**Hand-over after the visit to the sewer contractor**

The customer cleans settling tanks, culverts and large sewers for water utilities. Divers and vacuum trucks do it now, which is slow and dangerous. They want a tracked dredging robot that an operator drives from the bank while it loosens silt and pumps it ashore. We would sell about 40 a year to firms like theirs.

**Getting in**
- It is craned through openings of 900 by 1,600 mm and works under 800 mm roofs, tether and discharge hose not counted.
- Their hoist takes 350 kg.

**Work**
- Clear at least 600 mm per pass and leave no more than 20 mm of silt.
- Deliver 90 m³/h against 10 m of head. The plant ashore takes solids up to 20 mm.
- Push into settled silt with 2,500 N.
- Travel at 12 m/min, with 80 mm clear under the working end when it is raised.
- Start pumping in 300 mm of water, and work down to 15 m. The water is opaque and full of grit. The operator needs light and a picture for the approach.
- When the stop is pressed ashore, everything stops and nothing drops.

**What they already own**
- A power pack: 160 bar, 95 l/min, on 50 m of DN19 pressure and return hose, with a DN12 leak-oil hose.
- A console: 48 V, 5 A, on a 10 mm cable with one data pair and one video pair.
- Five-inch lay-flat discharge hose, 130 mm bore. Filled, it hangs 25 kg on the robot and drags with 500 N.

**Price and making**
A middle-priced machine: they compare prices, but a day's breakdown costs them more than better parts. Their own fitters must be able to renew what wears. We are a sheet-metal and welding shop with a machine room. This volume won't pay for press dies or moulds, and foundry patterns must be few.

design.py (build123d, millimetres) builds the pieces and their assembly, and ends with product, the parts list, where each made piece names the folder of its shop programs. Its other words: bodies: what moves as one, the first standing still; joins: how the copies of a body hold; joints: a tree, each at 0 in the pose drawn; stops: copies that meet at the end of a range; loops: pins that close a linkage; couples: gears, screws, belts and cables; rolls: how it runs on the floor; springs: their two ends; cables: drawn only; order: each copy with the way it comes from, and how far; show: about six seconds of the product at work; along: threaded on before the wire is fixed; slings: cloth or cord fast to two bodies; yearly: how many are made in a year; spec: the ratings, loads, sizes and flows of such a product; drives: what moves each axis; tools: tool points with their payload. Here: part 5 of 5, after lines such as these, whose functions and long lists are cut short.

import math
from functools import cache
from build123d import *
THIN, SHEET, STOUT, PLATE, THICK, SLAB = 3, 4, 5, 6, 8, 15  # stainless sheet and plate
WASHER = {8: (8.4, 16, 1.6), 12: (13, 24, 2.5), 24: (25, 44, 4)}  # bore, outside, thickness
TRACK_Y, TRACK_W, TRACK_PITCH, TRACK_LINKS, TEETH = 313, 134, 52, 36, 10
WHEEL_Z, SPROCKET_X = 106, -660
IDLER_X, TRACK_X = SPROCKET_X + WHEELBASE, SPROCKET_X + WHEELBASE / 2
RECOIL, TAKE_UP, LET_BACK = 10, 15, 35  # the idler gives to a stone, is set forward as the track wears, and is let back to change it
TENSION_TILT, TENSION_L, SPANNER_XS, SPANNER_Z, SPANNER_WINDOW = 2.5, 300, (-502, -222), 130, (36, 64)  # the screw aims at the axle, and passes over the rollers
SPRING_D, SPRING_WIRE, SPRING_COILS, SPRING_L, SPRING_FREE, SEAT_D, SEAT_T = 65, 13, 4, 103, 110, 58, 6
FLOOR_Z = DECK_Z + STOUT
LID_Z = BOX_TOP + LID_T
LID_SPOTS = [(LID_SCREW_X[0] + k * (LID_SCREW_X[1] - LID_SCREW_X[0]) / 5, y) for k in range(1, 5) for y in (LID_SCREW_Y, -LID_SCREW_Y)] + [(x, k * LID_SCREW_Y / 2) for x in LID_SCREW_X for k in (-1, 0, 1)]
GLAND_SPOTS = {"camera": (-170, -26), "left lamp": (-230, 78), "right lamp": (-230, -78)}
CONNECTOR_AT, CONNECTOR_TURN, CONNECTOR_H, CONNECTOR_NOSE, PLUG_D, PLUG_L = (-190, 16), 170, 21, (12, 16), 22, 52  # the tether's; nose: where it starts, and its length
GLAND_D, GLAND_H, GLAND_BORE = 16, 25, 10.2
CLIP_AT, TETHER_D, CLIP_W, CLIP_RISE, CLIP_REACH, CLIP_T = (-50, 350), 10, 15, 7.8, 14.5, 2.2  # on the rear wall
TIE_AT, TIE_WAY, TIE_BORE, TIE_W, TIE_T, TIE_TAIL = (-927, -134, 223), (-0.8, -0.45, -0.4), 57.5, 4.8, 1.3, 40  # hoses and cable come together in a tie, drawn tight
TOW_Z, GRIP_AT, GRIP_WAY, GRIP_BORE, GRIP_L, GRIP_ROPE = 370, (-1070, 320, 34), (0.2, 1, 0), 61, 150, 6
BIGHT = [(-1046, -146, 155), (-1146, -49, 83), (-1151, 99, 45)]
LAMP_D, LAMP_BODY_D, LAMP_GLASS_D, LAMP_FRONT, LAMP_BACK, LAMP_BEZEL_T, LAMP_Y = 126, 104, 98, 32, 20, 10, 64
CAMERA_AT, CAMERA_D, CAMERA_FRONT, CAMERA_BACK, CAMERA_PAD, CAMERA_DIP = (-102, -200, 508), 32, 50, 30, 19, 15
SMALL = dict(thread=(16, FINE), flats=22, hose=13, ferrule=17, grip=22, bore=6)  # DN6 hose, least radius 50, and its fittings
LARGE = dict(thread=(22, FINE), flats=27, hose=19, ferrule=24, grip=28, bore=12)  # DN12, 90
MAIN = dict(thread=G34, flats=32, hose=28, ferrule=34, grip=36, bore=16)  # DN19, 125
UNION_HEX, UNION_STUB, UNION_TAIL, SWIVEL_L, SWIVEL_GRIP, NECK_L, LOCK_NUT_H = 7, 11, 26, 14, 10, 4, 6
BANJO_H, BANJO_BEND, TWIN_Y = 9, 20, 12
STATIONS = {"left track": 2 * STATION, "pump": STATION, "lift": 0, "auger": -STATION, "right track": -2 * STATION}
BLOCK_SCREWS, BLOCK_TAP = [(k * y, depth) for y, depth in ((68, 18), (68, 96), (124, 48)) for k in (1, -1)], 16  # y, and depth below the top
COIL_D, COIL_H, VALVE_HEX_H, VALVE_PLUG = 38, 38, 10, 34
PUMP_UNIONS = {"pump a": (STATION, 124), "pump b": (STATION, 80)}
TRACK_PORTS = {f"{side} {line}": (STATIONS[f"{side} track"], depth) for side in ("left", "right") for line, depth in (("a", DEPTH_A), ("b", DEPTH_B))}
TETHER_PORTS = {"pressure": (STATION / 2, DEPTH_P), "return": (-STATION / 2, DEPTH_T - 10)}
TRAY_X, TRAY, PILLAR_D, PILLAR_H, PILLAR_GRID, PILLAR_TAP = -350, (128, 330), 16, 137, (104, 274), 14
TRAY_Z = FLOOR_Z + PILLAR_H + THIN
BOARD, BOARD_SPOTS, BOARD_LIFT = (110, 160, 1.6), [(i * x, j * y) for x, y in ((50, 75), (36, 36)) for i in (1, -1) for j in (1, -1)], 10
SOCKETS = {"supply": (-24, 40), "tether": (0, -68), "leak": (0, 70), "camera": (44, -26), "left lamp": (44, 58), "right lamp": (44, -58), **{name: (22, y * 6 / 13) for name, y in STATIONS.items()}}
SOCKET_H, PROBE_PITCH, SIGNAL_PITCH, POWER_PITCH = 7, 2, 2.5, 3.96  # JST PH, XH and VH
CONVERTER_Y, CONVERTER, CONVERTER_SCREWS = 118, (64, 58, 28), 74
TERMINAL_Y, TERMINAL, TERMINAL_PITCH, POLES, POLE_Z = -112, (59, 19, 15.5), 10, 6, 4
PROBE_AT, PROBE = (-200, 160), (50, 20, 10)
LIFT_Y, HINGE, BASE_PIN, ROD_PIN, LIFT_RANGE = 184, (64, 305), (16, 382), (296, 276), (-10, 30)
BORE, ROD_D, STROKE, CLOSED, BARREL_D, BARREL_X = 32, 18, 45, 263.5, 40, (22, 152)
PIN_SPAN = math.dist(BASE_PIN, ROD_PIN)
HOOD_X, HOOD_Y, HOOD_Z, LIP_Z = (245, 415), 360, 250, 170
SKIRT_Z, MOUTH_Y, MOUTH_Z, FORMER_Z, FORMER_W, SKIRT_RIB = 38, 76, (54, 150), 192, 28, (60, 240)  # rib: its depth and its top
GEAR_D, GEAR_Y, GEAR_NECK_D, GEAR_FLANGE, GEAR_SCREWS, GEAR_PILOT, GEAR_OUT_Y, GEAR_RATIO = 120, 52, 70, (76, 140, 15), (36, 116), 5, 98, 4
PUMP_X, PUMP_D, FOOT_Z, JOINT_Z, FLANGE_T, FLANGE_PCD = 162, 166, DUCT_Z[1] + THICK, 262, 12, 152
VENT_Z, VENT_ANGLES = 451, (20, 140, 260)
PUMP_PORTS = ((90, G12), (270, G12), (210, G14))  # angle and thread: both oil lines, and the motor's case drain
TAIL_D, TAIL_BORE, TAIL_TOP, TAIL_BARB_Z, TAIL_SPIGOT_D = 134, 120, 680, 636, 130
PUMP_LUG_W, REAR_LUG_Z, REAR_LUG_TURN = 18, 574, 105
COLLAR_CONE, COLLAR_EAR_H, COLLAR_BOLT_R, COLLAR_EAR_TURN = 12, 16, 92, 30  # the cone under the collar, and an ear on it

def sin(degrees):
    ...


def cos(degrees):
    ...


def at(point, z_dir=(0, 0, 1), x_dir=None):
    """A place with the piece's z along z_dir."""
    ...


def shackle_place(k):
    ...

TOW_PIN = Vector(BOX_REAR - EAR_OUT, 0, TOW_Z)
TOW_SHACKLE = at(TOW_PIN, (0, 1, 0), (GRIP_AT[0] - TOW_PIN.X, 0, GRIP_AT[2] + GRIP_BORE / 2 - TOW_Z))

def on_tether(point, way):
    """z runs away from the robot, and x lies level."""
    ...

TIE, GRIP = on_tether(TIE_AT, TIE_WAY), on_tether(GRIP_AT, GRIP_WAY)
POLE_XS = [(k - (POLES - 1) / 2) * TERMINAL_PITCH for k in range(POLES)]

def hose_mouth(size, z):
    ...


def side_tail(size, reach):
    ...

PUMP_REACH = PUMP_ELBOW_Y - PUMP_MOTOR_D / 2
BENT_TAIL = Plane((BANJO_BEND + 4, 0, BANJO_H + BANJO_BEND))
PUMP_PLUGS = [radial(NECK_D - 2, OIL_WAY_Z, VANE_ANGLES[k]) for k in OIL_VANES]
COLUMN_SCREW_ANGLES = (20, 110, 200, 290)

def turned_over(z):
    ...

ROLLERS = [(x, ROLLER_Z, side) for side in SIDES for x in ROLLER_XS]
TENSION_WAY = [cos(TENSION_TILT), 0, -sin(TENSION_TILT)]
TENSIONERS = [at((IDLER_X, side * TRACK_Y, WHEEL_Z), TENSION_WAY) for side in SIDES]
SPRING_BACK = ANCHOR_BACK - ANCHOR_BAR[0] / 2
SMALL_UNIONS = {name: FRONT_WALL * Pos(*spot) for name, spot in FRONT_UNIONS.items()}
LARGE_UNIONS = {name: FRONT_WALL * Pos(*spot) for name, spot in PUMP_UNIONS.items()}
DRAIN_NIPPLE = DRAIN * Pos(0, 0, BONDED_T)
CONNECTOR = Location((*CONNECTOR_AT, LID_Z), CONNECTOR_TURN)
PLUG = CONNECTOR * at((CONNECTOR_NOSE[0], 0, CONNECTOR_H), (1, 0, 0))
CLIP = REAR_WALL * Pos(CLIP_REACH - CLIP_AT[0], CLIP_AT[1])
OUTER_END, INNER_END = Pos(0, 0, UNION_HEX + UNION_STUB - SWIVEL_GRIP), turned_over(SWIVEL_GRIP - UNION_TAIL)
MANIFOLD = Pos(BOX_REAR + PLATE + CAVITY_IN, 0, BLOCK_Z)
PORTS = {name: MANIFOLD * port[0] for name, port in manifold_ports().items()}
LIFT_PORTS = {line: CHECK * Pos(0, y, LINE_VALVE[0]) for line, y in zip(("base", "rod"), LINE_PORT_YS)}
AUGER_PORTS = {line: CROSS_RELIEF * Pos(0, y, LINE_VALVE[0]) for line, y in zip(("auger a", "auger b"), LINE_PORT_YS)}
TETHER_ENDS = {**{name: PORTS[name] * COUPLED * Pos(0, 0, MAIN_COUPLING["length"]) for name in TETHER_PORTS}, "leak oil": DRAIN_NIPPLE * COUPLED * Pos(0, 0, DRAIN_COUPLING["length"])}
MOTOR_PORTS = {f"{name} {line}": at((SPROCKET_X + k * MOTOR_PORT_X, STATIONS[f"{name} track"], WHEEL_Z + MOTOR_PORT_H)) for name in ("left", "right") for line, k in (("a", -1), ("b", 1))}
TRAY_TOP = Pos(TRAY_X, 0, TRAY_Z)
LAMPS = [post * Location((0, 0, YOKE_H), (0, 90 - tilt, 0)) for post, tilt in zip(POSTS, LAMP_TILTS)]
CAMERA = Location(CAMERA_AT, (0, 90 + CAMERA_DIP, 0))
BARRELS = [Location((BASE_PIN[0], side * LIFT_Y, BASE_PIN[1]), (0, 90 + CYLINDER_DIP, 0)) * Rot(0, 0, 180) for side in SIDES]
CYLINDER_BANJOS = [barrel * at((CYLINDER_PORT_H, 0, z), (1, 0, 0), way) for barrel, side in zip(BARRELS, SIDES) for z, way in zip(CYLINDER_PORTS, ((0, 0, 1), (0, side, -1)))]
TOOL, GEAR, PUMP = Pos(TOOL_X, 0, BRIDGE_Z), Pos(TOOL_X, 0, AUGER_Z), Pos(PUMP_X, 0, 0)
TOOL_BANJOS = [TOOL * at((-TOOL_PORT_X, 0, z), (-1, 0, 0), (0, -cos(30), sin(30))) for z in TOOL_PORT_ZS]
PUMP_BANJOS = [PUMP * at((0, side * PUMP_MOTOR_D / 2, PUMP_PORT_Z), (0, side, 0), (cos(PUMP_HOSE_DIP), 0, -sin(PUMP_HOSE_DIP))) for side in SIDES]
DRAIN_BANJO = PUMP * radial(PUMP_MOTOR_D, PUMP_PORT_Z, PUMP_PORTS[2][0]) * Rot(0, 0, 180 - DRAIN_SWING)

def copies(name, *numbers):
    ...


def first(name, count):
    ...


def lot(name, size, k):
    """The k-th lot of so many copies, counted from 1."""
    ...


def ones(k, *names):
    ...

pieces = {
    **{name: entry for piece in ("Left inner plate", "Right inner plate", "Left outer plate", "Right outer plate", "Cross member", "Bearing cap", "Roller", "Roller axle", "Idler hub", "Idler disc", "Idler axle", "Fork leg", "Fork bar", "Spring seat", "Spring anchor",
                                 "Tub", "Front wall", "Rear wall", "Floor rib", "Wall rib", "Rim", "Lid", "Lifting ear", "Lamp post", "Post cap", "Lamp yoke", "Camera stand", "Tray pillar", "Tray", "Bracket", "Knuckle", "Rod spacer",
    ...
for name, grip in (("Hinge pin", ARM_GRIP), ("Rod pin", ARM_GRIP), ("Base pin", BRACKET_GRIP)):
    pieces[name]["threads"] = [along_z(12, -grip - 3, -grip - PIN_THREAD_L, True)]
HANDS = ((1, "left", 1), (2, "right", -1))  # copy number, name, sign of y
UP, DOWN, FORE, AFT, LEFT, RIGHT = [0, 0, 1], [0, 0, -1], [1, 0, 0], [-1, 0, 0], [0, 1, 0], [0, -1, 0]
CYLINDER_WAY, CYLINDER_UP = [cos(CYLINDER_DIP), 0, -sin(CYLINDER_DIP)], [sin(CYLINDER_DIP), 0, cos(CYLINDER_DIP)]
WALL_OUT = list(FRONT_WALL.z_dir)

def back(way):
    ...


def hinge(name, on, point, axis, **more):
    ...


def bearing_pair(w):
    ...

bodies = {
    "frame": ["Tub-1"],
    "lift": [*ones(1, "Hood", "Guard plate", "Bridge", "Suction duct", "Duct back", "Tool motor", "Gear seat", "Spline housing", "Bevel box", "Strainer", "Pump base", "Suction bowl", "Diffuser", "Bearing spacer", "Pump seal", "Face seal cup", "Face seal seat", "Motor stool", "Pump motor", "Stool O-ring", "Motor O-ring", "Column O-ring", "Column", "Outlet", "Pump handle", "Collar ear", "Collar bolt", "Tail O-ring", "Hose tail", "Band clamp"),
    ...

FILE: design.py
joints = [
    hinge("lift", "frame", (HINGE[0], 0, HINGE[1]), RIGHT, range=list(LIFT_RANGE)),
    hinge("auger", "lift", GEAR.position, LEFT),
    hinge("tool motor", "lift", TOOL.position, UP),
    hinge("impeller", "lift", (PUMP_X, 0, JOINT_Z), UP),
]
couples = [{"follows": "tool motor", "drive": "auger", "ratio": GEAR_RATIO, "between": ["Bevel input-1", "Bevel output-1"], "unit": True}]
drives = [
    # Rated: at the 140 bar that the tether leaves at full flow. Peak: stalled, at 160 bar.
    {"joint": "lift", "by": ["Cylinder-1", "Cylinder rod-1"], "rated": 690, "peak": 790, "speed": 10, "brake": True},  # both cylinders pull, on their shortest lever, and the brake is the check valve; one is named
    {"joint": "auger", "by": ["Tool motor-1", "Tool motor shaft-1"], "rated": 165, "peak": 190, "speed": 570},  # this one at 66 bar, and jammed at its relief valve's 75
    {"joint": "impeller", "by": ["Pump motor-1", "Pump motor shaft-1"], "rated": 32, "peak": 36, "speed": 21600},  # 100 m3/h at 13 m, 22 m with the hose shut
]
ROD_TRAVEL = [CLOSED - PIN_SPAN, CLOSED + STROKE - PIN_SPAN]
loops, stops, springs = [], [], []
# All welds are TIG, but for the studs, which are welded by capacitor discharge. The ribs are stitched, from both sides.
joins = [
    *([f"{hand} inner plate-1", member, "weld"] for hand in ("Left", "Right") for member in first("Cross member", 2)),
    *(["Tub-1", copy, "weld"] for copy in (*ones(1, "Front wall", "Rear wall", "Rim", "Probe stud"), *first("Floor rib", 2), *first("Wall rib", 2), *first("Box stud", 6), *first("Lifting ear", 4), *first("Tray pillar", 4))),
    ["Rim-1", "Front wall-1", "weld"], ["Rim-1", "Rear wall-1", "weld"], ["Clip stud-1", "Rear wall-1", "weld"], ["Lifting ear-5", "Rear wall-1", "weld"],
    ["Tether grip-1", "Shackle-5", "linked"],
    *([copy, "Front wall-1", "weld"] for copy in (*first("Bracket", 4), *first("Wall rib", 2))), *([copy, "Rim-1", "weld"] for copy in first("Wall rib", 2)),
    ["Camera stand-1", "Lid-1", "weld"],
    *(["Hood-1", copy, "weld"] for copy in (*first("Hood end", 2), *first("Hood former", 2), *first("Arm", 4), *first("Frame side", 2), *first("Frame end", 2), *first("Skirt rib", 2), *ones(1, "Guard plate", "Gear seat", "Suction duct"))),
    *([copy, "Bridge-1", "weld"] for copy in (*first("Frame side", 2), "Spline housing-1")), ["Spline housing-1", "Gear seat-1", "weld"],
    *([copy, "Suction duct-1", "weld"] for copy in ("Duct back-1", *first("Skirt rib", 2))),
    *([*pair, "weld"] for k, name in enumerate(("Right-hand flight", "Left-hand flight"), 1) for pair in (first(name, 2), *([f"Auger shaft-{k}", copy] for copy in first(name, 2)))),
    *(["Outlet-1", copy, "weld"] for copy in ("Column-1", "Collar ear-1", *first("Pump lug", 3), *first("Pump tab", 2))), *([copy, "Pump handle-1", "weld"] for copy in first("Pump lug", 2)),
    ["Band clamp-1", "Outlet-1", "clamp"], ["Band clamp-1", "Hose tail-1", "clamp"],
    ["Pump seal-1", "Diffuser-1", "press"], ["Face seal cup-1", "Diffuser-1", "press"], ["Face seal rotor-1", "Pump shaft-1", "press"],
    *([copy, "Pump shaft-1", "press"] for copy in first("Pump bearing inner ring", 2)),
]
for k, hand, side in HANDS:
    y, idler = side * TRACK_Y, len(ROLLERS) + k
    bodies[f"{hand} track"] = [*ones(k, "Sprocket", "Drive hub", "Track motor shaft", "Hub key", "Hub bearing inner ring"), *lot("Sprocket screw", 6, k)]
    bodies[f"{hand} fork"] = [*ones(k, "Fork bar", "Idler axle", "Tension screw", "Jam nut", "Spring nut", "Spring seat"), *(copy for name in ("Fork leg", "Idler sleeve", "Slide bush", "Idler bolt") for copy in lot(name, 2, k)),
                              *lot("Wheel bearing inner ring", 2, idler), *lot("Axle O-ring", 2, idler)]
    bodies[f"{hand} idler"] = [*ones(k, "Idler hub", "Idler disc"), *lot("Idler screw", 4, k), *bearing_pair(idler), f"Wheel plug-{idler}"]
    bodies[f"{hand} cylinder"] = [f"Cylinder-{k}", *lot("Cylinder banjo", 2, k)]
    bodies[f"{hand} rod"] = ones(k, "Cylinder rod", "Rod eye")
    joints += [
        hinge(f"{hand} track", "frame", (SPROCKET_X, y, WHEEL_Z), LEFT),
        {"name": f"{hand} fork", "type": "slide", "on": "frame", "moves": f"{hand} fork", "at": [IDLER_X, y, WHEEL_Z], "axis": TENSION_WAY, "range": [-RECOIL, 0]},
        hinge(f"{hand} idler", f"{hand} fork", (IDLER_X, y, WHEEL_Z), LEFT),
        hinge(f"{hand} cylinder", "frame", BARRELS[k - 1].position, RIGHT),
        {"name": f"{hand} rod", "type": "slide", "on": f"{hand} cylinder", "moves": f"{hand} rod", "at": [ROD_PIN[0], side * LIFT_Y, ROD_PIN[1]], "axis": CYLINDER_WAY, "range": ROD_TRAVEL},
    ]
    loops.append({"between": [f"{hand} rod", "lift"], "at": [ROD_PIN[0], side * LIFT_Y, ROD_PIN[1]], "axis": LEFT})
    stops += [{"joint": f"{hand} fork", "at": 0, "between": ones(k, "Tension screw", "Spring anchor")}, {"joint": f"{hand} fork", "at": -RECOIL, "between": ones(k, "Spring seat", "Spring anchor")}]
    stops += [{"joint": f"{hand} rod", "at": end, "between": ones(k, "Cylinder rod", "Cylinder")} for end in ROD_TRAVEL]  # the stroke's ends are the head's stops
    spring_foot, spring_top = (list((TENSIONERS[k - 1] * Pos(0, 0, z - SPRING_BACK)).position) for z in (0, SPRING_L))
    springs.append({"copy": f"Recoil spring-{k}", "from": ["frame", spring_foot], "to": [f"{hand} fork", spring_top]})
    couples.append({"follows": f"{hand} idler", "drive": f"{hand} track", "between": ones(k, "Idler disc", "Sprocket"), "belt": f"Track-{k}"})
    drives.append({"joint": f"{hand} track", "by": ones(k, "Track motor", "Track motor shaft"), "rated": 350, "peak": 400, "speed": 180})
    joins += [
        *([copy, f"Idler hub-{k}", "press"] for copy in bearing_pair(idler)),
        *([copy, f"Bearing cap-{k}", "press"] for copy in ones(k, "Hub bearing outer ring", "Hub seal", "Hub water seal")), [*ones(k, "Hub bearing inner ring", "Drive hub"), "press"],
        *([copy, f"{hand.title()} inner plate-1", "weld"] for copy in lot("Motor nut", 2, k)), *([copy, f"Fork bar-{k}", "weld"] for copy in lot("Fork leg", 2, k)),
        [f"Lamp post-{k}", "Lid-1", "weld"], [*ones(k, "Lamp post", "Post cap"), "weld"], [*ones(k, "End bush", "Skid"), "press"],
        *([copy, f"Knuckle-{k}", "weld"] for copy in lot("Bracket", 2, k)), *([copy, f"Knuckle-{k}", "press"] for copy in lot("Hinge bush", 2, k)),
    ]
for k in range(1, 5):
    bodies[f"shackle {k}"] = ones(k, "Shackle", "Shackle pin")
    joints.append(hinge(f"shackle {k}", "frame", shackle_place(k - 1).position, FORE, slack=True))
bodies["tow shackle"] = [*ones(5, "Shackle", "Shackle pin"), "Tether grip-1"]
joints.append(hinge("tow shackle", "frame", TOW_PIN, LEFT, slack=True))
for w, (x, z, side) in enumerate(ROLLERS, 1):
    k, hand, _ = HANDS[side < 0]
    bodies[f"roller {w}"] = [*ones(w, "Roller", "Wheel plug"), *bearing_pair(w)]
    joints.append(hinge(f"roller {w}", "frame", (x, side * TRACK_Y, z), LEFT))
    couples.append({"follows": f"roller {w}", "drive": f"{hand} track", "between": [f"Roller-{w}", f"Sprocket-{k}"], "belt": f"Track-{k}"})
    joins += [[copy, f"Roller-{w}", "press"] for copy in bearing_pair(w)]


def put(names, way=None, travel=40, **more):
    names = [names] if isinstance(names, str) else names
    return {"put": names, **({"from": way, "travel": travel} if way else {}), **more}


def group(name, *steps):
    return {"group": name, "steps": list(steps)}


def wheel_steps(w, body, axle_copy, sleeves, plug, out):
    """Into a roller or an idler's hub: one bearing, the axle, the other bearing, the O-rings, the seals and the sleeves; then the oil and its plug."""
    outer, inner = 2 * w - 1, 2 * w
    rings = ("Wheel bearing inner ring", "Wheel bearing outer ring")
    return [put(body), put(ones(inner, *rings), back(out)), put(axle_copy, out, 140), put(ones(outer, *rings), out, 50),
            *(put(f"{name}-{n}", way) for name in ("Axle O-ring", "Wheel seal", "Wheel water seal") for n, way in ((outer, out), (inner, back(out)))),
            put(sleeves[0], out), put(sleeves[1], back(out)), put(f"Wheel plug-{w}", plug)]


def track_steps(k, hand, side):
    out, inward, idler, rollers = [0, side, 0], [0, -side, 0], len(ROLLERS) + k, range(3 * k - 2, 3 * k + 1)
    return [
        put(ones(k, "Track motor", "Track motor shaft"), path=[[0, -side * 62, 0], [-220, 0, 0]]),
        put(lot("Motor screw", 2, k), inward, 45), put(f"Hub key-{k}", [-side, 0, 0], 20),
        group(f"{hand} sprocket", put(f"Drive hub-{k}"), put(f"Sprocket-{k}", out, 90), put(lot("Sprocket screw", 6, k), out, 80)),
        put(f"@{hand} sprocket", out, 70),
        group(f"{hand} cap", put(f"Bearing cap-{k}"), put(ones(k, "Hub bearing inner ring", "Hub bearing outer ring"), inward), put(f"Hub seal-{k}", inward), put(f"Hub water seal-{k}", inward)),
        put(f"@{hand} cap", out), put(f"Cap plug-{k}", out),
        *(step for w in rollers for step in (group(f"roller {w}", *wheel_steps(w, f"Roller-{w}", f"Roller axle-{w}", lot("Roller sleeve", 2, w), UP, out)), put(f"@roller {w}", out, 60), put(f"Roller bolt-{2 * w}", inward))),
        group(f"{hand} fork", put(f"Fork bar-{k}"), put(f"Fork leg-{2 * k - 1}", LEFT), put(f"Fork leg-{2 * k}", RIGHT)),
        group(f"{hand} tensioner", put(f"Tension screw-{k}"), *(put(copy, TENSION_WAY, TENSION_L) for copy in (*ones(k, "Spring anchor", "Recoil spring", "Spring seat", "Spring nut", "Jam nut"), f"@{hand} fork"))),
        put(f"@{hand} tensioner", UP, 150), put(lot("Anchor bolt", 2, 2 * k), inward),
        group(f"{hand} idler", *wheel_steps(idler, f"Idler hub-{k}", f"Idler axle-{k}", lot("Idler sleeve", 2, k), [-side, 0, 0], out), put(f"Idler disc-{k}", out, 90), put(lot("Idler screw", 4, k), out, 80)),
        put(f"@{hand} idler", FORE, 160), put(f"Slide bush-{2 * k}", inward), put(f"Idler bolt-{2 * k}", inward, 50),
        # With the idler let back, the loop has 70 to spare: it is hooked over the sprocket, and its horns pass the idler's rim, which takes 53.
        put(f"Track-{k}", in_place="wound"),
        put(f"{hand.title()} outer plate-1", out), put([*lot("Cap bolt", 4, k), *copies("Roller bolt", *(2 * w - 1 for w in rollers)), *lot("Anchor bolt", 2, 2 * k - 1)], out),
        put(f"Slide bush-{2 * k - 1}", out), put(f"Idler bolt-{2 * k - 1}", out, 50),
    ]


def inside(out, inward=0):
    """The way through the hatch to the inside of a wall."""
    return [[-24 * c for c in out], [-110 if out == WALL_OUT else 50, inward, 0], [0, 0, 240]]


def union_steps(size, count):
    ends = f"{size} swivel end"
    return [put(first(f"{size} union", count), WALL_OUT), put(first(f"{size} union nut", count), path=inside(WALL_OUT)), put(first(ends, count), path=inside(WALL_OUT)), put(lot(ends, count, 2), WALL_OUT, 60)]


def outward(angle):
    return [cos(angle), sin(angle), 0]


def pin_steps(name, k, number, out):
    return [put(f"{name}-{k}", out, 90), put(f"Pin washer-{number}", back(out), 22), put(f"Pin nut-{number}", back(out), 19)]


UNIONS = len(SMALL_UNIONS)
# Hoses come crimped to their ends and go in with them; the steps name the ends alone
order = [
    put("Left inner plate-1"), put(first("Cross member", 2), RIGHT), put("Right inner plate-1", RIGHT), put(lot("Motor nut", 2, 1), LEFT), put(lot("Motor nut", 2, 2), RIGHT),
    *(step for hand in HANDS for step in track_steps(*hand)),
    put(first("Motor male end", 4), UP),
    group("box", put("Tub-1"), put([*first("Box stud", 6), *first("Floor rib", 2)], DOWN), put([*first("Tray pillar", 4), "Probe stud-1"], UP, 240),
          put("Rear wall-1", AFT), put(["Clip stud-1", "Lifting ear-5"], AFT), group("front wall", put("Front wall-1"), put(first("Wall rib", 2), AFT)), put("@front wall", FORE, 140), put("Rim-1", UP, 60),
          *(step for k, hand, side in HANDS for step in (put(copies("Lifting ear", k, k + 2), [0, side, 0]), put(lot("Bracket", 2, k), WALL_OUT), put(f"Knuckle-{k}", [0, side, 0], 50))),
          *(put(f"Hinge bush-{n}", [0, way, 0]) for n, way in enumerate((1, -1, -1, 1), 1)),
          *union_steps("Small", UNIONS), *union_steps("Large", len(LARGE_UNIONS)), put(ones(1, "Drain seal ring", "Drain seal lip"), AFT), put(ones(1, "Relief valve", "Drain nipple"), AFT),
          put("Relief valve nut-1", path=inside(AFT, -60)), put(f"Small union nut-{UNIONS + 1}", path=inside(AFT, 60)), put(f"Small swivel end-{2 * UNIONS + 1}", path=inside(AFT, 90))),
    put("@box", UP, 60), put(first("Box washer", 6), DOWN), put(first("Box nut", 6), DOWN),
    group("manifold", put("Manifold-1"), put([*first("Track valve", 2), *ones(1, "Pump valve", "Lift valve", "Auger valve")], UP, 100), put(copies("Port plug", 1, 3), LEFT), put(copies("Port plug", 2, 4), RIGHT),
          put("Manifold O-ring-1", AFT), put([*first("Large male end", 2), *ones(1, "Check valve", "Cross relief valve")], FORE), put([*first("Small male end", 2), *first("Twin end", 2)], FORE)),
    put("@manifold", path=[[32, 0, 0], [0, 0, 260]]), put(first("Manifold screw", len(BLOCK_SCREWS)), AFT),
    put([*first("Track adaptor", 4), *ones(1, "Main nipple", "Return coupler")], AFT), put(copies("Small swivel end", *range(2 * UNIONS + 2, 2 * UNIONS + 6)), AFT),
    put("Leak probe-1", UP, 240), put("Probe nut-1", UP, 240),
    group("tray", put("Tray-1"), put([*first("Standoff", len(BOARD_SPOTS)), "Converter-1", "Terminal strip-1"], UP), put("Driver board-1", UP), put([*first("Board screw", len(BOARD_SPOTS)), *first("Converter screw", 2), *first("Terminal screw", 2)], UP)),
    put("@tray", UP, 120), put(first("Tray screw", 4), UP, 120),
    group("pump", put("Diffuser-1"), put("Pump seal-1", UP, 110),
          group("pump shaft", put("Pump shaft-1"), put(ones(1, "Pump bearing inner ring", "Pump bearing outer ring"), DOWN, 140), put("Bearing spacer-1", UP, 100), put(ones(2, "Pump bearing inner ring", "Pump bearing outer ring"), UP, 50), put("Key-2", FORE, 20)),
          put("@pump shaft", UP, 220), put(ones(1, "Face seal cup", "Face seal seat", "Face seal rotor"), DOWN, 90), put("Impeller key-1", FORE, 20), put("Impeller-1", DOWN, 80), put("Impeller washer-1", DOWN), put("Impeller nut-1", DOWN),
          *(put(f"Pump plug-{n}", list(Plane(place).z_dir)) for n, place in enumerate(PUMP_PLUGS, 1)),
          put("Suction bowl-1", DOWN, 90), put(first("Flange screw", 6), DOWN, 120), put("Pump base-1", DOWN), put(first("Foot screw", 4), DOWN),
          put("Coupling-1", UP), group("stool", put("Motor stool-1"), put("Stool O-ring-1", DOWN), put("Motor O-ring-1", UP)), put("@stool", UP, 60), put(first("Stool screw", 4), UP, 60),
          group("pump motor", put(ones(1, "Pump motor", "Pump motor shaft")), put("Key-1", FORE, 20)), put("@pump motor", UP, 50), put(first("Pump motor screw", 2), UP),
          put("Column O-ring-1", UP, 200),
          group("column", put("Column-1"), put("Outlet-1", UP), put(first("Pump lug", 2), FORE), put("Pump lug-3", outward(REAR_LUG_TURN)), put("Pump handle-1", FORE), put("Pump tab-1", LEFT), put("Pump tab-2", RIGHT),
                put("Collar ear-1", outward(COLLAR_EAR_TURN)), put("Collar bolt-1", outward(COLLAR_EAR_TURN - 90), 45)),
          put("@column", UP, 220), *(put(f"Column screw-{n}", outward(angle)) for n, angle in enumerate(COLUMN_SCREW_ANGLES, 1)),
          *(put(f"Vent screw-{n}", outward(angle)) for n, angle in enumerate(VENT_ANGLES, 1)),
          *(put(copy, outward(angle), 70) for n, (angle, _) in enumerate(PUMP_PORTS, 1) for copy in (*ones(n, "Port seal", "Port washer"), (*first("Pump banjo", 2), "Drain banjo-1")[n - 1])),
          group("tail", put("Hose tail-1"), put("Tail O-ring-1", DOWN)), put("@tail", UP), put("Band clamp-1", in_place="opened")),
    group("head", put("Hood-1"), put("Hood end-1", LEFT), put("Hood end-2", RIGHT), put(first("Hood former", 2), DOWN, 220), put("Guard plate-1", UP), put(first("Arm", 4), UP, 70), put(first("Frame side", 2), UP), put(first("Frame end", 2), UP, 50),
          group("bridge", put("Bridge-1"), put("Spline housing-1", DOWN)), put("@bridge", UP, 60),
          put("Gear seat-1", DOWN, 220), put("Suction duct-1", AFT), put("Duct back-1", AFT), put("Skirt rib-1", LEFT, 20), put("Skirt rib-2", RIGHT, 20),
          group("auger", put(ones(1, "Bevel box", "Bevel input", "Bevel output")), put("Spigot O-ring-2", UP), *[
              step for k, hand, side in HANDS for step in (
                  group(f"{hand} auger", put(f"Auger shaft-{k}"), *(put(copy, [0, side, 0], 300) for copy in first(("Right-hand flight", "Left-hand flight")[k - 1], 2))), put(f"@{hand} auger", [0, side, 0], 60),
                  put(f"Cross bolt-{k}", FORE, 70), put(f"Cross nut-{k}", AFT),
                  group(f"{hand} skid", put(f"Skid-{k}"), put(f"End bush-{k}", [0, -side, 0])))],
                put("@left skid", LEFT), put("Strainer-1", path=[[0, -12, 0], [-80, 0, 0]]), put("@right skid", RIGHT)),
          put("@auger", DOWN, 230), put(first("Bevel box bolt", 4), UP, 60), put(lot("Skid bolt", 4, 1), LEFT), put(lot("Skid bolt", 4, 2), RIGHT),
          put("Spline sleeve-1", UP, 70), put("Spigot O-ring-1", UP), put(ones(1, "Tool motor", "Tool motor shaft"), UP, 50),
          put("Tool motor bolt-1", path=[[0, 0, 22], [0, 30, 0]]), put("Tool motor bolt-2", path=[[0, 0, 22], [0, -30, 0]]), put(first("Motor banjo", 2), AFT),
          put("@pump", path=[[-1, 0, 12], [-220, 0, 0]]), put(first("Base screw", 4), DOWN)),
    put("@head", FORE, 200),
    *(step for k, hand, side in HANDS for step in (
        *pin_steps("Hinge pin", k, k, [0, side, 0]),
        put(ones(k, "Cylinder", "Cylinder rod", "Rod eye"), CYLINDER_UP, 120), *pin_steps("Base pin", k, k + 2, [0, side, 0]), put(lot("Rod spacer", 2, k), UP), *pin_steps("Rod pin", k, k + 4, [0, side, 0]),
        put(lot("Cylinder banjo", 2, k), CYLINDER_UP))),
    group("lid", put("Lid-1"), put([*first("Lamp post", 2), "Camera stand-1"], UP), put(first("Post cap", 2), UP), put([*first("Gland", len(GLAND_SPOTS)), "Tether socket-1"], UP),
          put(first("Lamp yoke", 2), UP), put(first("Yoke screw", 4), UP),
          *(put(ones(k, "Lamp", "Lamp lenses", "Lamp mask", "Lamp glass"), list(Plane(lamp).z_dir), 80) for k, lamp in enumerate(LAMPS, 1)),
          put(copies("Tilt bolt", 1, 3), LEFT), put(copies("Tilt bolt", 2, 4), RIGHT), put(ones(1, "Camera", "Camera window"), RIGHT), put("Camera bolt-1", LEFT)),
    # The lid stands on edge on the box while its four leads are connected; their loops then fold down before the tray.
    put("Lid O-ring-1", UP), put("@lid", UP), put([*first("Lid screw", len(LID_SPOTS)), *first("Eye bolt", 4)], UP, 18),
    put("Tether plug-1", list(Plane(PLUG).z_dir)), put("Clip washer-1", AFT), put("Tether clip-1", AFT), put("Clip nut-1", AFT),
    put(ones(1, "Main coupler", "Return nipple", "Drain coupler"), AFT), put([*first("Main male end", 2), "Large male end-3"], AFT),
    put("Shackle-5", list(Plane(TOW_SHACKLE).x_dir)), put("Shackle pin-5", LEFT, 60), put("Tether grip-1", in_place="threaded"), put("Tether tie-1", in_place="tied"),
    *(step for k in range(4) for step in (put(f"Shackle-{k + 1}", list(Plane(shackle_place(k)).x_dir)), put(f"Shackle pin-{k + 1}", AFT, 60))),
    put(["Front sling-1", "Rear sling-1"], in_place="threaded"),  # each sewn eye goes over its shackle's bow before that is pinned
]

def leaving(body, place, z=0):
    return body, (place * Pos(0, 0, z)).position, Plane(place).z_dir


def entering(body, place, z=0):
    return body, (place * Pos(0, 0, z)).position, -Plane(place).z_dir


def via(name, body="frame"):
    return [(body, Vector(point), None) for point in WAYS.get(name, ())]


def lead(d, finish, *stations):
    """A hose or a cable; where a station sets no direction, it takes that of the arc through its neighbours."""
    points, through = [point for _, point, _ in stations], []
    for k, (body, point, way) in enumerate(stations):
        if way is None:
            before, after = point - points[k - 1], points[min(k + 1, len(points) - 1)] - point
            way = before / before.length**2 + (after / after.length**2 if after.length else after)
        through.append([body, [round(c, 2) for c in point], [round(c, 3) for c in way.normalized()]])
    return {"d": d, "finish": finish, "through": through}


def size_of(name):
    return MAIN if name in TETHER_PORTS else LARGE if name in (*LARGE_UNIONS, "leak oil") else SMALL


def at_union(name, end):
    return {**SMALL_UNIONS, **LARGE_UNIONS, **{line: PORTS[line] for line in TRACK_PORTS}}[name] * end, hose_mouth(size_of(name), SWIVEL_L)


def at_banjo(place, size, reach):
    return place * side_tail(size, reach).location, hose_mouth(size, 0)


def inner_hose(name, place, z):
    return lead(size_of(name)["hose"], "black rubber", leaving("frame", place, z), *via(f"{name} inside"), entering("frame", *at_union(name, INNER_END)))


def outer_hose(name, body, *end):
    return lead(size_of(name)["hose"], "black rubber", leaving("frame", *at_union(name, OUTER_END)), *via(name, body), *([entering(body, *end)] if end else []))


def through_grip(name):
    """From the tie down to the floor and through the grip, in one taped bundle."""
    return [leaving("frame", place * Pos(*BUNDLE[name])) for place in (*ALONG_BIGHT, GRIP * Pos(0, 0, GRIP_L), GRIP * Pos(0, 0, GRIP_L + 40))]


def tether_hose(name):
    size = size_of(name)
    return lead(size["hose"], "black rubber", leaving("frame", TETHER_ENDS[name], hose_mouth(size, UNION_HEX)), *via(name), *through_grip(name))


def through_gland(name):
    return [entering("frame", Pos(*GLAND_SPOTS[name], LID_Z), z) for z in (GLAND_H, -8)]


def through_clip():
    return [entering("frame", CLIP * at((-CLIP_REACH, 0, WASHER[8][2] + CLIP_RISE), (0, 1, 0)), z) for z in (CLIP_W / 2, -CLIP_W / 2)]


def at_socket(name, offset=0):
    return entering("frame", TRAY_TOP * Pos(*SOCKETS[name]) * Pos(offset, 0, BOARD_LIFT + BOARD[2]), SOCKET_H)


def at_pole(k, side):
    return TRAY_TOP * at((POLE_XS[k], TERMINAL_Y, POLE_Z), (0, side, 0)), TERMINAL[1] / 4


def at_converter(x, z):
    return TRAY_TOP * at((x, CONVERTER_Y, z), RIGHT), CONVERTER[1] / 2


BUNDLE = {"pressure": (5, -14.5), "return": (5, 14.5), "leak oil": (-17, 4), "tether": (-15, -12)}  # how they lie in the grip
BIGHT_LINE = Spline(TIE_AT, *BIGHT, GRIP_AT, tangents=(TIE_WAY, GRIP_WAY))
ALONG_BIGHT = [on_tether(BIGHT_LINE @ (k / 6), BIGHT_LINE % (k / 6)) for k in range(7)]
# Points that each hose and cable passes between its ends
WAYS = {
    "auger a inside": [(-291, -84, 283), (-193, -108, 269)], "auger b inside": [(-250, -101, 235)], "pump a inside": [(-250, 77, 285)], "pump b inside": [(-245, 78, 239)],
    "drain inside": [(-398, -162, 282), (-316, -122, 264), (-237, -83, 244), (-160, -60, 234)], "left base inside": [(-290, 24, 306), (-204, 56, 319)],
    "left rod inside": [(-300, 33, 257), (-239, 77, 266), (-188, 108, 295)], "left a": [(-646, 104, 277), (-674, 104, 225)], "left b": [(-616, 104, 249), (-632, 104, 232)],
    # The cylinders' hoses stand outside the column's sweep: 17 clear with the head right up
    "left base": [(38, 79, 425), (40, 80, 435), (42, 84, 457), (53, 109, 498), (83, 148, 509), (105, 175, 483)],
    "left rod": [(39, 113, 407), (64, 101, 452), (75, 102, 467), (127, 126, 492), (156, 153, 471)],
    "auger a": [(71, -114, 354), (115, -121, 403), (160, -121, 453), (222, -115, 467), (275, -91, 436)],
    "auger b": [(82, -121, 318), (119, -137, 376), (165, -142, 431), (226, -131, 444), (279, -97, 410)],
    "pump a": [(69, 59, 341), (107, 72, 340), (138, 84, 342), (180, 98, 357), (213, 105, 388), (230, 105, 434), (226, 101, 473)],
    "pump b": [(86, 64, 307), (142, 87, 320), (198, 98, 344), (250, 81, 381), (282, 29, 415), (279, -33, 441), (247, -79, 470)],
    "drain": [(66, -56, 299), (84, -58, 348), (76, -44, 403), (64, -27, 454)], "pressure": [(-780, 0, 283), (-831, -36, 279)], "return": [(-789, -51, 245), (-853, -84, 235)],
    "leak oil": [(-760, -158, 280), (-836, -136, 257)], "tether outside": [(-572, -54, 300), (-652, -67, 285), (-800, -96, 280)],
    "tether loop": [(-310, 38, 466), (-380, 38, 506), (-456, 32, 566), (-540, 0, 556), (-588, -34, 496), (-572, -45, 424)],
    "tether inside": [(-187, 35, 382), (-164, 53, 363), (-116, 48, 359), (-110, -64, 381), (-152, -126, 390), (-219, -197, 369), (-299, -217, 355), (-343, -192, 356)],
    "camera outside": [(-214, -186, 530), (-221, -136, 488), (-192, -89, 492), (-175, -45, 490)],
    "camera inside": [(-173, -17, 383), (-187, 21, 354), (-244, 50, 341), (-269, 18, 334), (-240, -33, 342), (-222, -44, 371), (-262, -35, 417), (-299, -27, 392)],
    "left lamp outside": [(-258, 153, 547), (-196, 170, 535), (-176, 215, 520), (-215, 258, 500), (-285, 250, 486), (-345, 200, 460), (-345, 120, 455), (-292, 86, 481), (-251, 79, 488)],
    "right lamp outside": [(-365, -141, 579), (-423, -104, 473), (-489, -137, 443), (-432, -184, 441), (-349, -113, 445), (-293, -96, 478), (-250, -86, 488)],
    "left lamp inside": [(-216, 81, 379), (-159, 124, 374), (-159, 176, 329), (-228, 167, 292), (-266, 131, 329), (-276, 94, 397), (-299, 65, 393)],
    "left track valve": [(-397, 90, 393), (-340, 55, 397)], "pump valve": [(-402, 48, 390), (-342, 29, 396)], "lift valve": [(-402, 0, 391), (-344, 0, 396)],
    "auger valve": [(-402, -48, 390), (-342, -29, 396)], "leak": [(-178, 175, 270), (-240, 196, 350), (-305, 150, 395), (-342, 87, 397)], "24 V plus": [(-378, 68, 377), (-377, 51, 379)],
    "24 V minus": [(-370, 68, 377), (-371, 51, 379)], "pole 3": [(-355, -96, 351), (-355, -86, 373), (-354, -75, 376)], "pole 4": [(-345, -95, 352), (-346, -87, 373), (-350, -74, 377)],
    "pole 5": [(-335, -95, 351), (-338, -86, 372), (-346, -74, 378)], "pole 6": [(-325, -95, 353), (-330, -86, 372), (-342, -74, 379)],
}
for name in ("a", "b", "base", "rod", "base inside", "rod inside", "lamp inside", "track valve"):
    WAYS[f"right {name}"] = [(x, -y, z) for x, y, z in WAYS[f"left {name}"]]
SHEATH_END, CORES = at((TRAY_X, -TRAY[1] / 2, TRAY_Z + 12), LEFT), ("red", "black", "white", "blue", "yellow", "green")

# Oil: the power pack ashore holds 160 bar, to 95 l/min; 50 m of DN19 hose lose 10 bar each way. Five valves feed the track motors (6 l/min each:
# 15 m/min), the auger's motor (20, held to 75 bar by the cross relief valve), the pump's motor (60) and, through the check valve, both cylinders (0.7).
# The pump motor's case drains by a hose of its own to the tank ashore: 1 l/min, at under 1 bar. Oil that leaks into the box trips the probe, and
# leaves by the relief valve.
# 48 V, 5 A: from the console ashore, where it is fused, by the orange tether cable (2 x 2.5 mm2), the connector on the lid and poles 1 and 2 of
# the terminal strip, to the converter.
# 24 V, 10 A: from the converter to the driver board and its 7.5 A fuse; 5.3 A are drawn. It feeds ten valve coils (0.83 A each, five at a time, each by
# a MOSFET and a 3-core lead), both lamps (0.5 A and a 0.75 A resettable fuse each, one MOSFET, 2-core leads) and the camera (0.13 A, a 0.35 A
# resettable fuse, 4-core lead with its video pair). The four leads from the lid are 450 to 600 long inside, so that it opens with them plugged in.
# 5 V, 0.05 A: the board's regulator, for the controller, the RS-485 link (poles 3 and 4) and the leak probe (3-core lead). Video goes by poles 5 and 6.
# Stop: the button on the console cuts the 48 V and the power pack; the valves spring to the middle, trapped oil brakes the tracks, auger and pump run
# down, and the check valve holds the head.
cables = [
    *(inner_hose(name, {**PORTS, **AUGER_PORTS}[name], hose_mouth(size_of(name), UNION_HEX)) for name in (*AUGER_PORTS, *PUMP_UNIONS)),
    inner_hose("drain", DRAIN_NIPPLE * INNER_END, hose_mouth(SMALL, SWIVEL_L)),
    *(inner_hose(f"{hand} {line}", port * Pos(side * TWIN_Y, 0), hose_mouth(SMALL, 3 * UNION_HEX)) for _, hand, side in HANDS for line, port in LIFT_PORTS.items()),
    *(outer_hose(name, "frame", place, hose_mouth(SMALL, UNION_HEX)) for name, place in MOTOR_PORTS.items()),
    *(outer_hose(f"{hand} {line}", f"{hand} cylinder", CYLINDER_BANJOS[2 * k - 2 + n] * BENT_TAIL.location, hose_mouth(SMALL, 0)) for k, hand, _ in HANDS for n, line in enumerate(("base", "rod"))),
    *(outer_hose(name, "lift", *at_banjo(place, SMALL, BANJO_H)) for name, place in zip(("auger b", "auger a"), TOOL_BANJOS)),
    *(outer_hose(name, "lift", *at_banjo(place, LARGE, PUMP_REACH)) for name, place in zip(PUMP_UNIONS, PUMP_BANJOS)),
    outer_hose("drain", "lift", DRAIN_BANJO * side_tail(LARGE, PUMP_REACH).location, hose_mouth(SMALL, 0)),
    *(tether_hose(name) for name in TETHER_ENDS),
    lead(TETHER_D, "orange plastic", leaving("frame", PLUG, PLUG_L), *via("tether loop"), *through_clip(), *via("tether outside"), *through_grip("tether")),
    lead(TETHER_D, "black rubber", entering("frame", CONNECTOR, -THICK), *via("tether inside"), leaving("frame", SHEATH_END)),
    *(lead(3, f"{colour} plastic", leaving("frame", SHEATH_END * Pos(*spot)), entering("frame", *at_pole(k, -1))) for k, (colour, spot) in enumerate(zip(CORES, ((-3, 0), (-1.5, 2.6), (-1.5, -2.6), (1.5, -2.6), (1.5, 2.6), (3, 0))))),
    *(lead(3, f"{CORES[k]} plastic", leaving("frame", *at_pole(k, 1)), entering("frame", *at_converter(POLE_XS[k], POLE_Z))) for k in range(2)),
    *(lead(2, f"{CORES[k]} plastic", leaving("frame", *at_pole(k, 1)), *via(f"pole {k + 1}"), at_socket("tether", (k - 3.5) * SIGNAL_PITCH)) for k in range(2, POLES)),
    *(lead(3, f"{CORES[k]} plastic", leaving("frame", *at_converter(SOCKETS["supply"][0] + 4 * way, 22)), *via(name), at_socket("supply", way * POWER_PITCH / 2)) for k, (name, way) in enumerate((("24 V plus", -1), ("24 V minus", 1)))),
    *(lead(5, "black plastic", leaving("frame", MANIFOLD * at((0, y, VALVE_HEX_H + COIL_H), FORE), VALVE_PLUG), *via(f"{name} valve"), at_socket(name)) for name, y in STATIONS.items()),
    *(lead(6, "grey plastic", leaving("frame", lamp * turned_over(-LAMP_BACK), 12), *via(f"{name} outside"), *through_gland(name), *via(f"{name} inside"), at_socket(name)) for name, lamp in zip(("left lamp", "right lamp"), LAMPS)),
    lead(7, "orange plastic", leaving("frame", CAMERA * turned_over(-CAMERA_BACK), 32), *via("camera outside"), *through_gland("camera"), *via("camera inside"), at_socket("camera")),
    lead(4, "grey plastic", leaving("frame", Pos(*PROBE_AT, FLOOR_Z) * Pos(PROBE[0] - PROBE[1], 0), PROBE[2]), *via("leak"), at_socket("leak")),
]

product = {
    "name": "Tracked sewer dredging robot",
    "yearly": 40,
    "pieces": pieces, "bodies": bodies, "joins": joins, "joints": joints, "loops": loops, "couples": couples, "stops": stops, "springs": springs, "drives": drives, "cables": cables, "order": order,
    "slings": [["Front sling-1", "shackle 1", "shackle 2"], ["Rear sling-1", "shackle 3", "shackle 4"]],
    "rolls": {"along": FORE, "wheels": [[f"{hand} track", f"Sprocket-{k}"] for k, hand, _ in HANDS], "driven_by": "left track"},
    "tools": [{"on": "Hose tail-1", "at": [PUMP_X, 0, TAIL_TOP], "payload_kg": 25}],  # the filled discharge hose
    "show": [
        {"move": {"lift": 14, "left track": 90, "right track": 90}, "seconds": 1.5},
        {"move": {"lift": LIFT_RANGE[0], "auger": 720, "impeller": 1440}, "light": True, "seconds": 2.5},
        {"move": {"left track": 360, "right track": 360, "auger": 1800, "impeller": 4320}, "seconds": 2.5, "steady": True},
    ],
    "spec": {
        "grams": 260000,
        "volts": 48, "watts": 250, "ip": 68,
        "flows": [{"of": "water", "bar": 2, "in": [HOOD_X[0] - 10, 0, sum(MOUTH_Z) / 2], "out": [PUMP_X, 0, TAIL_TOP - 10], "bore": 20}],
        "loads": [
            {"on": "Hood-1", "newtons": 2500, "way": AFT},  # the tracks' push against the silt
            {"on": "Hose tail-1", "newtons": 500, "way": AFT},  # the drag of the discharge hose
            {"joint": "auger", "newton_metres": 190}, {"joint": "lift", "newton_metres": 790},  # jammed
        ],
    },
}
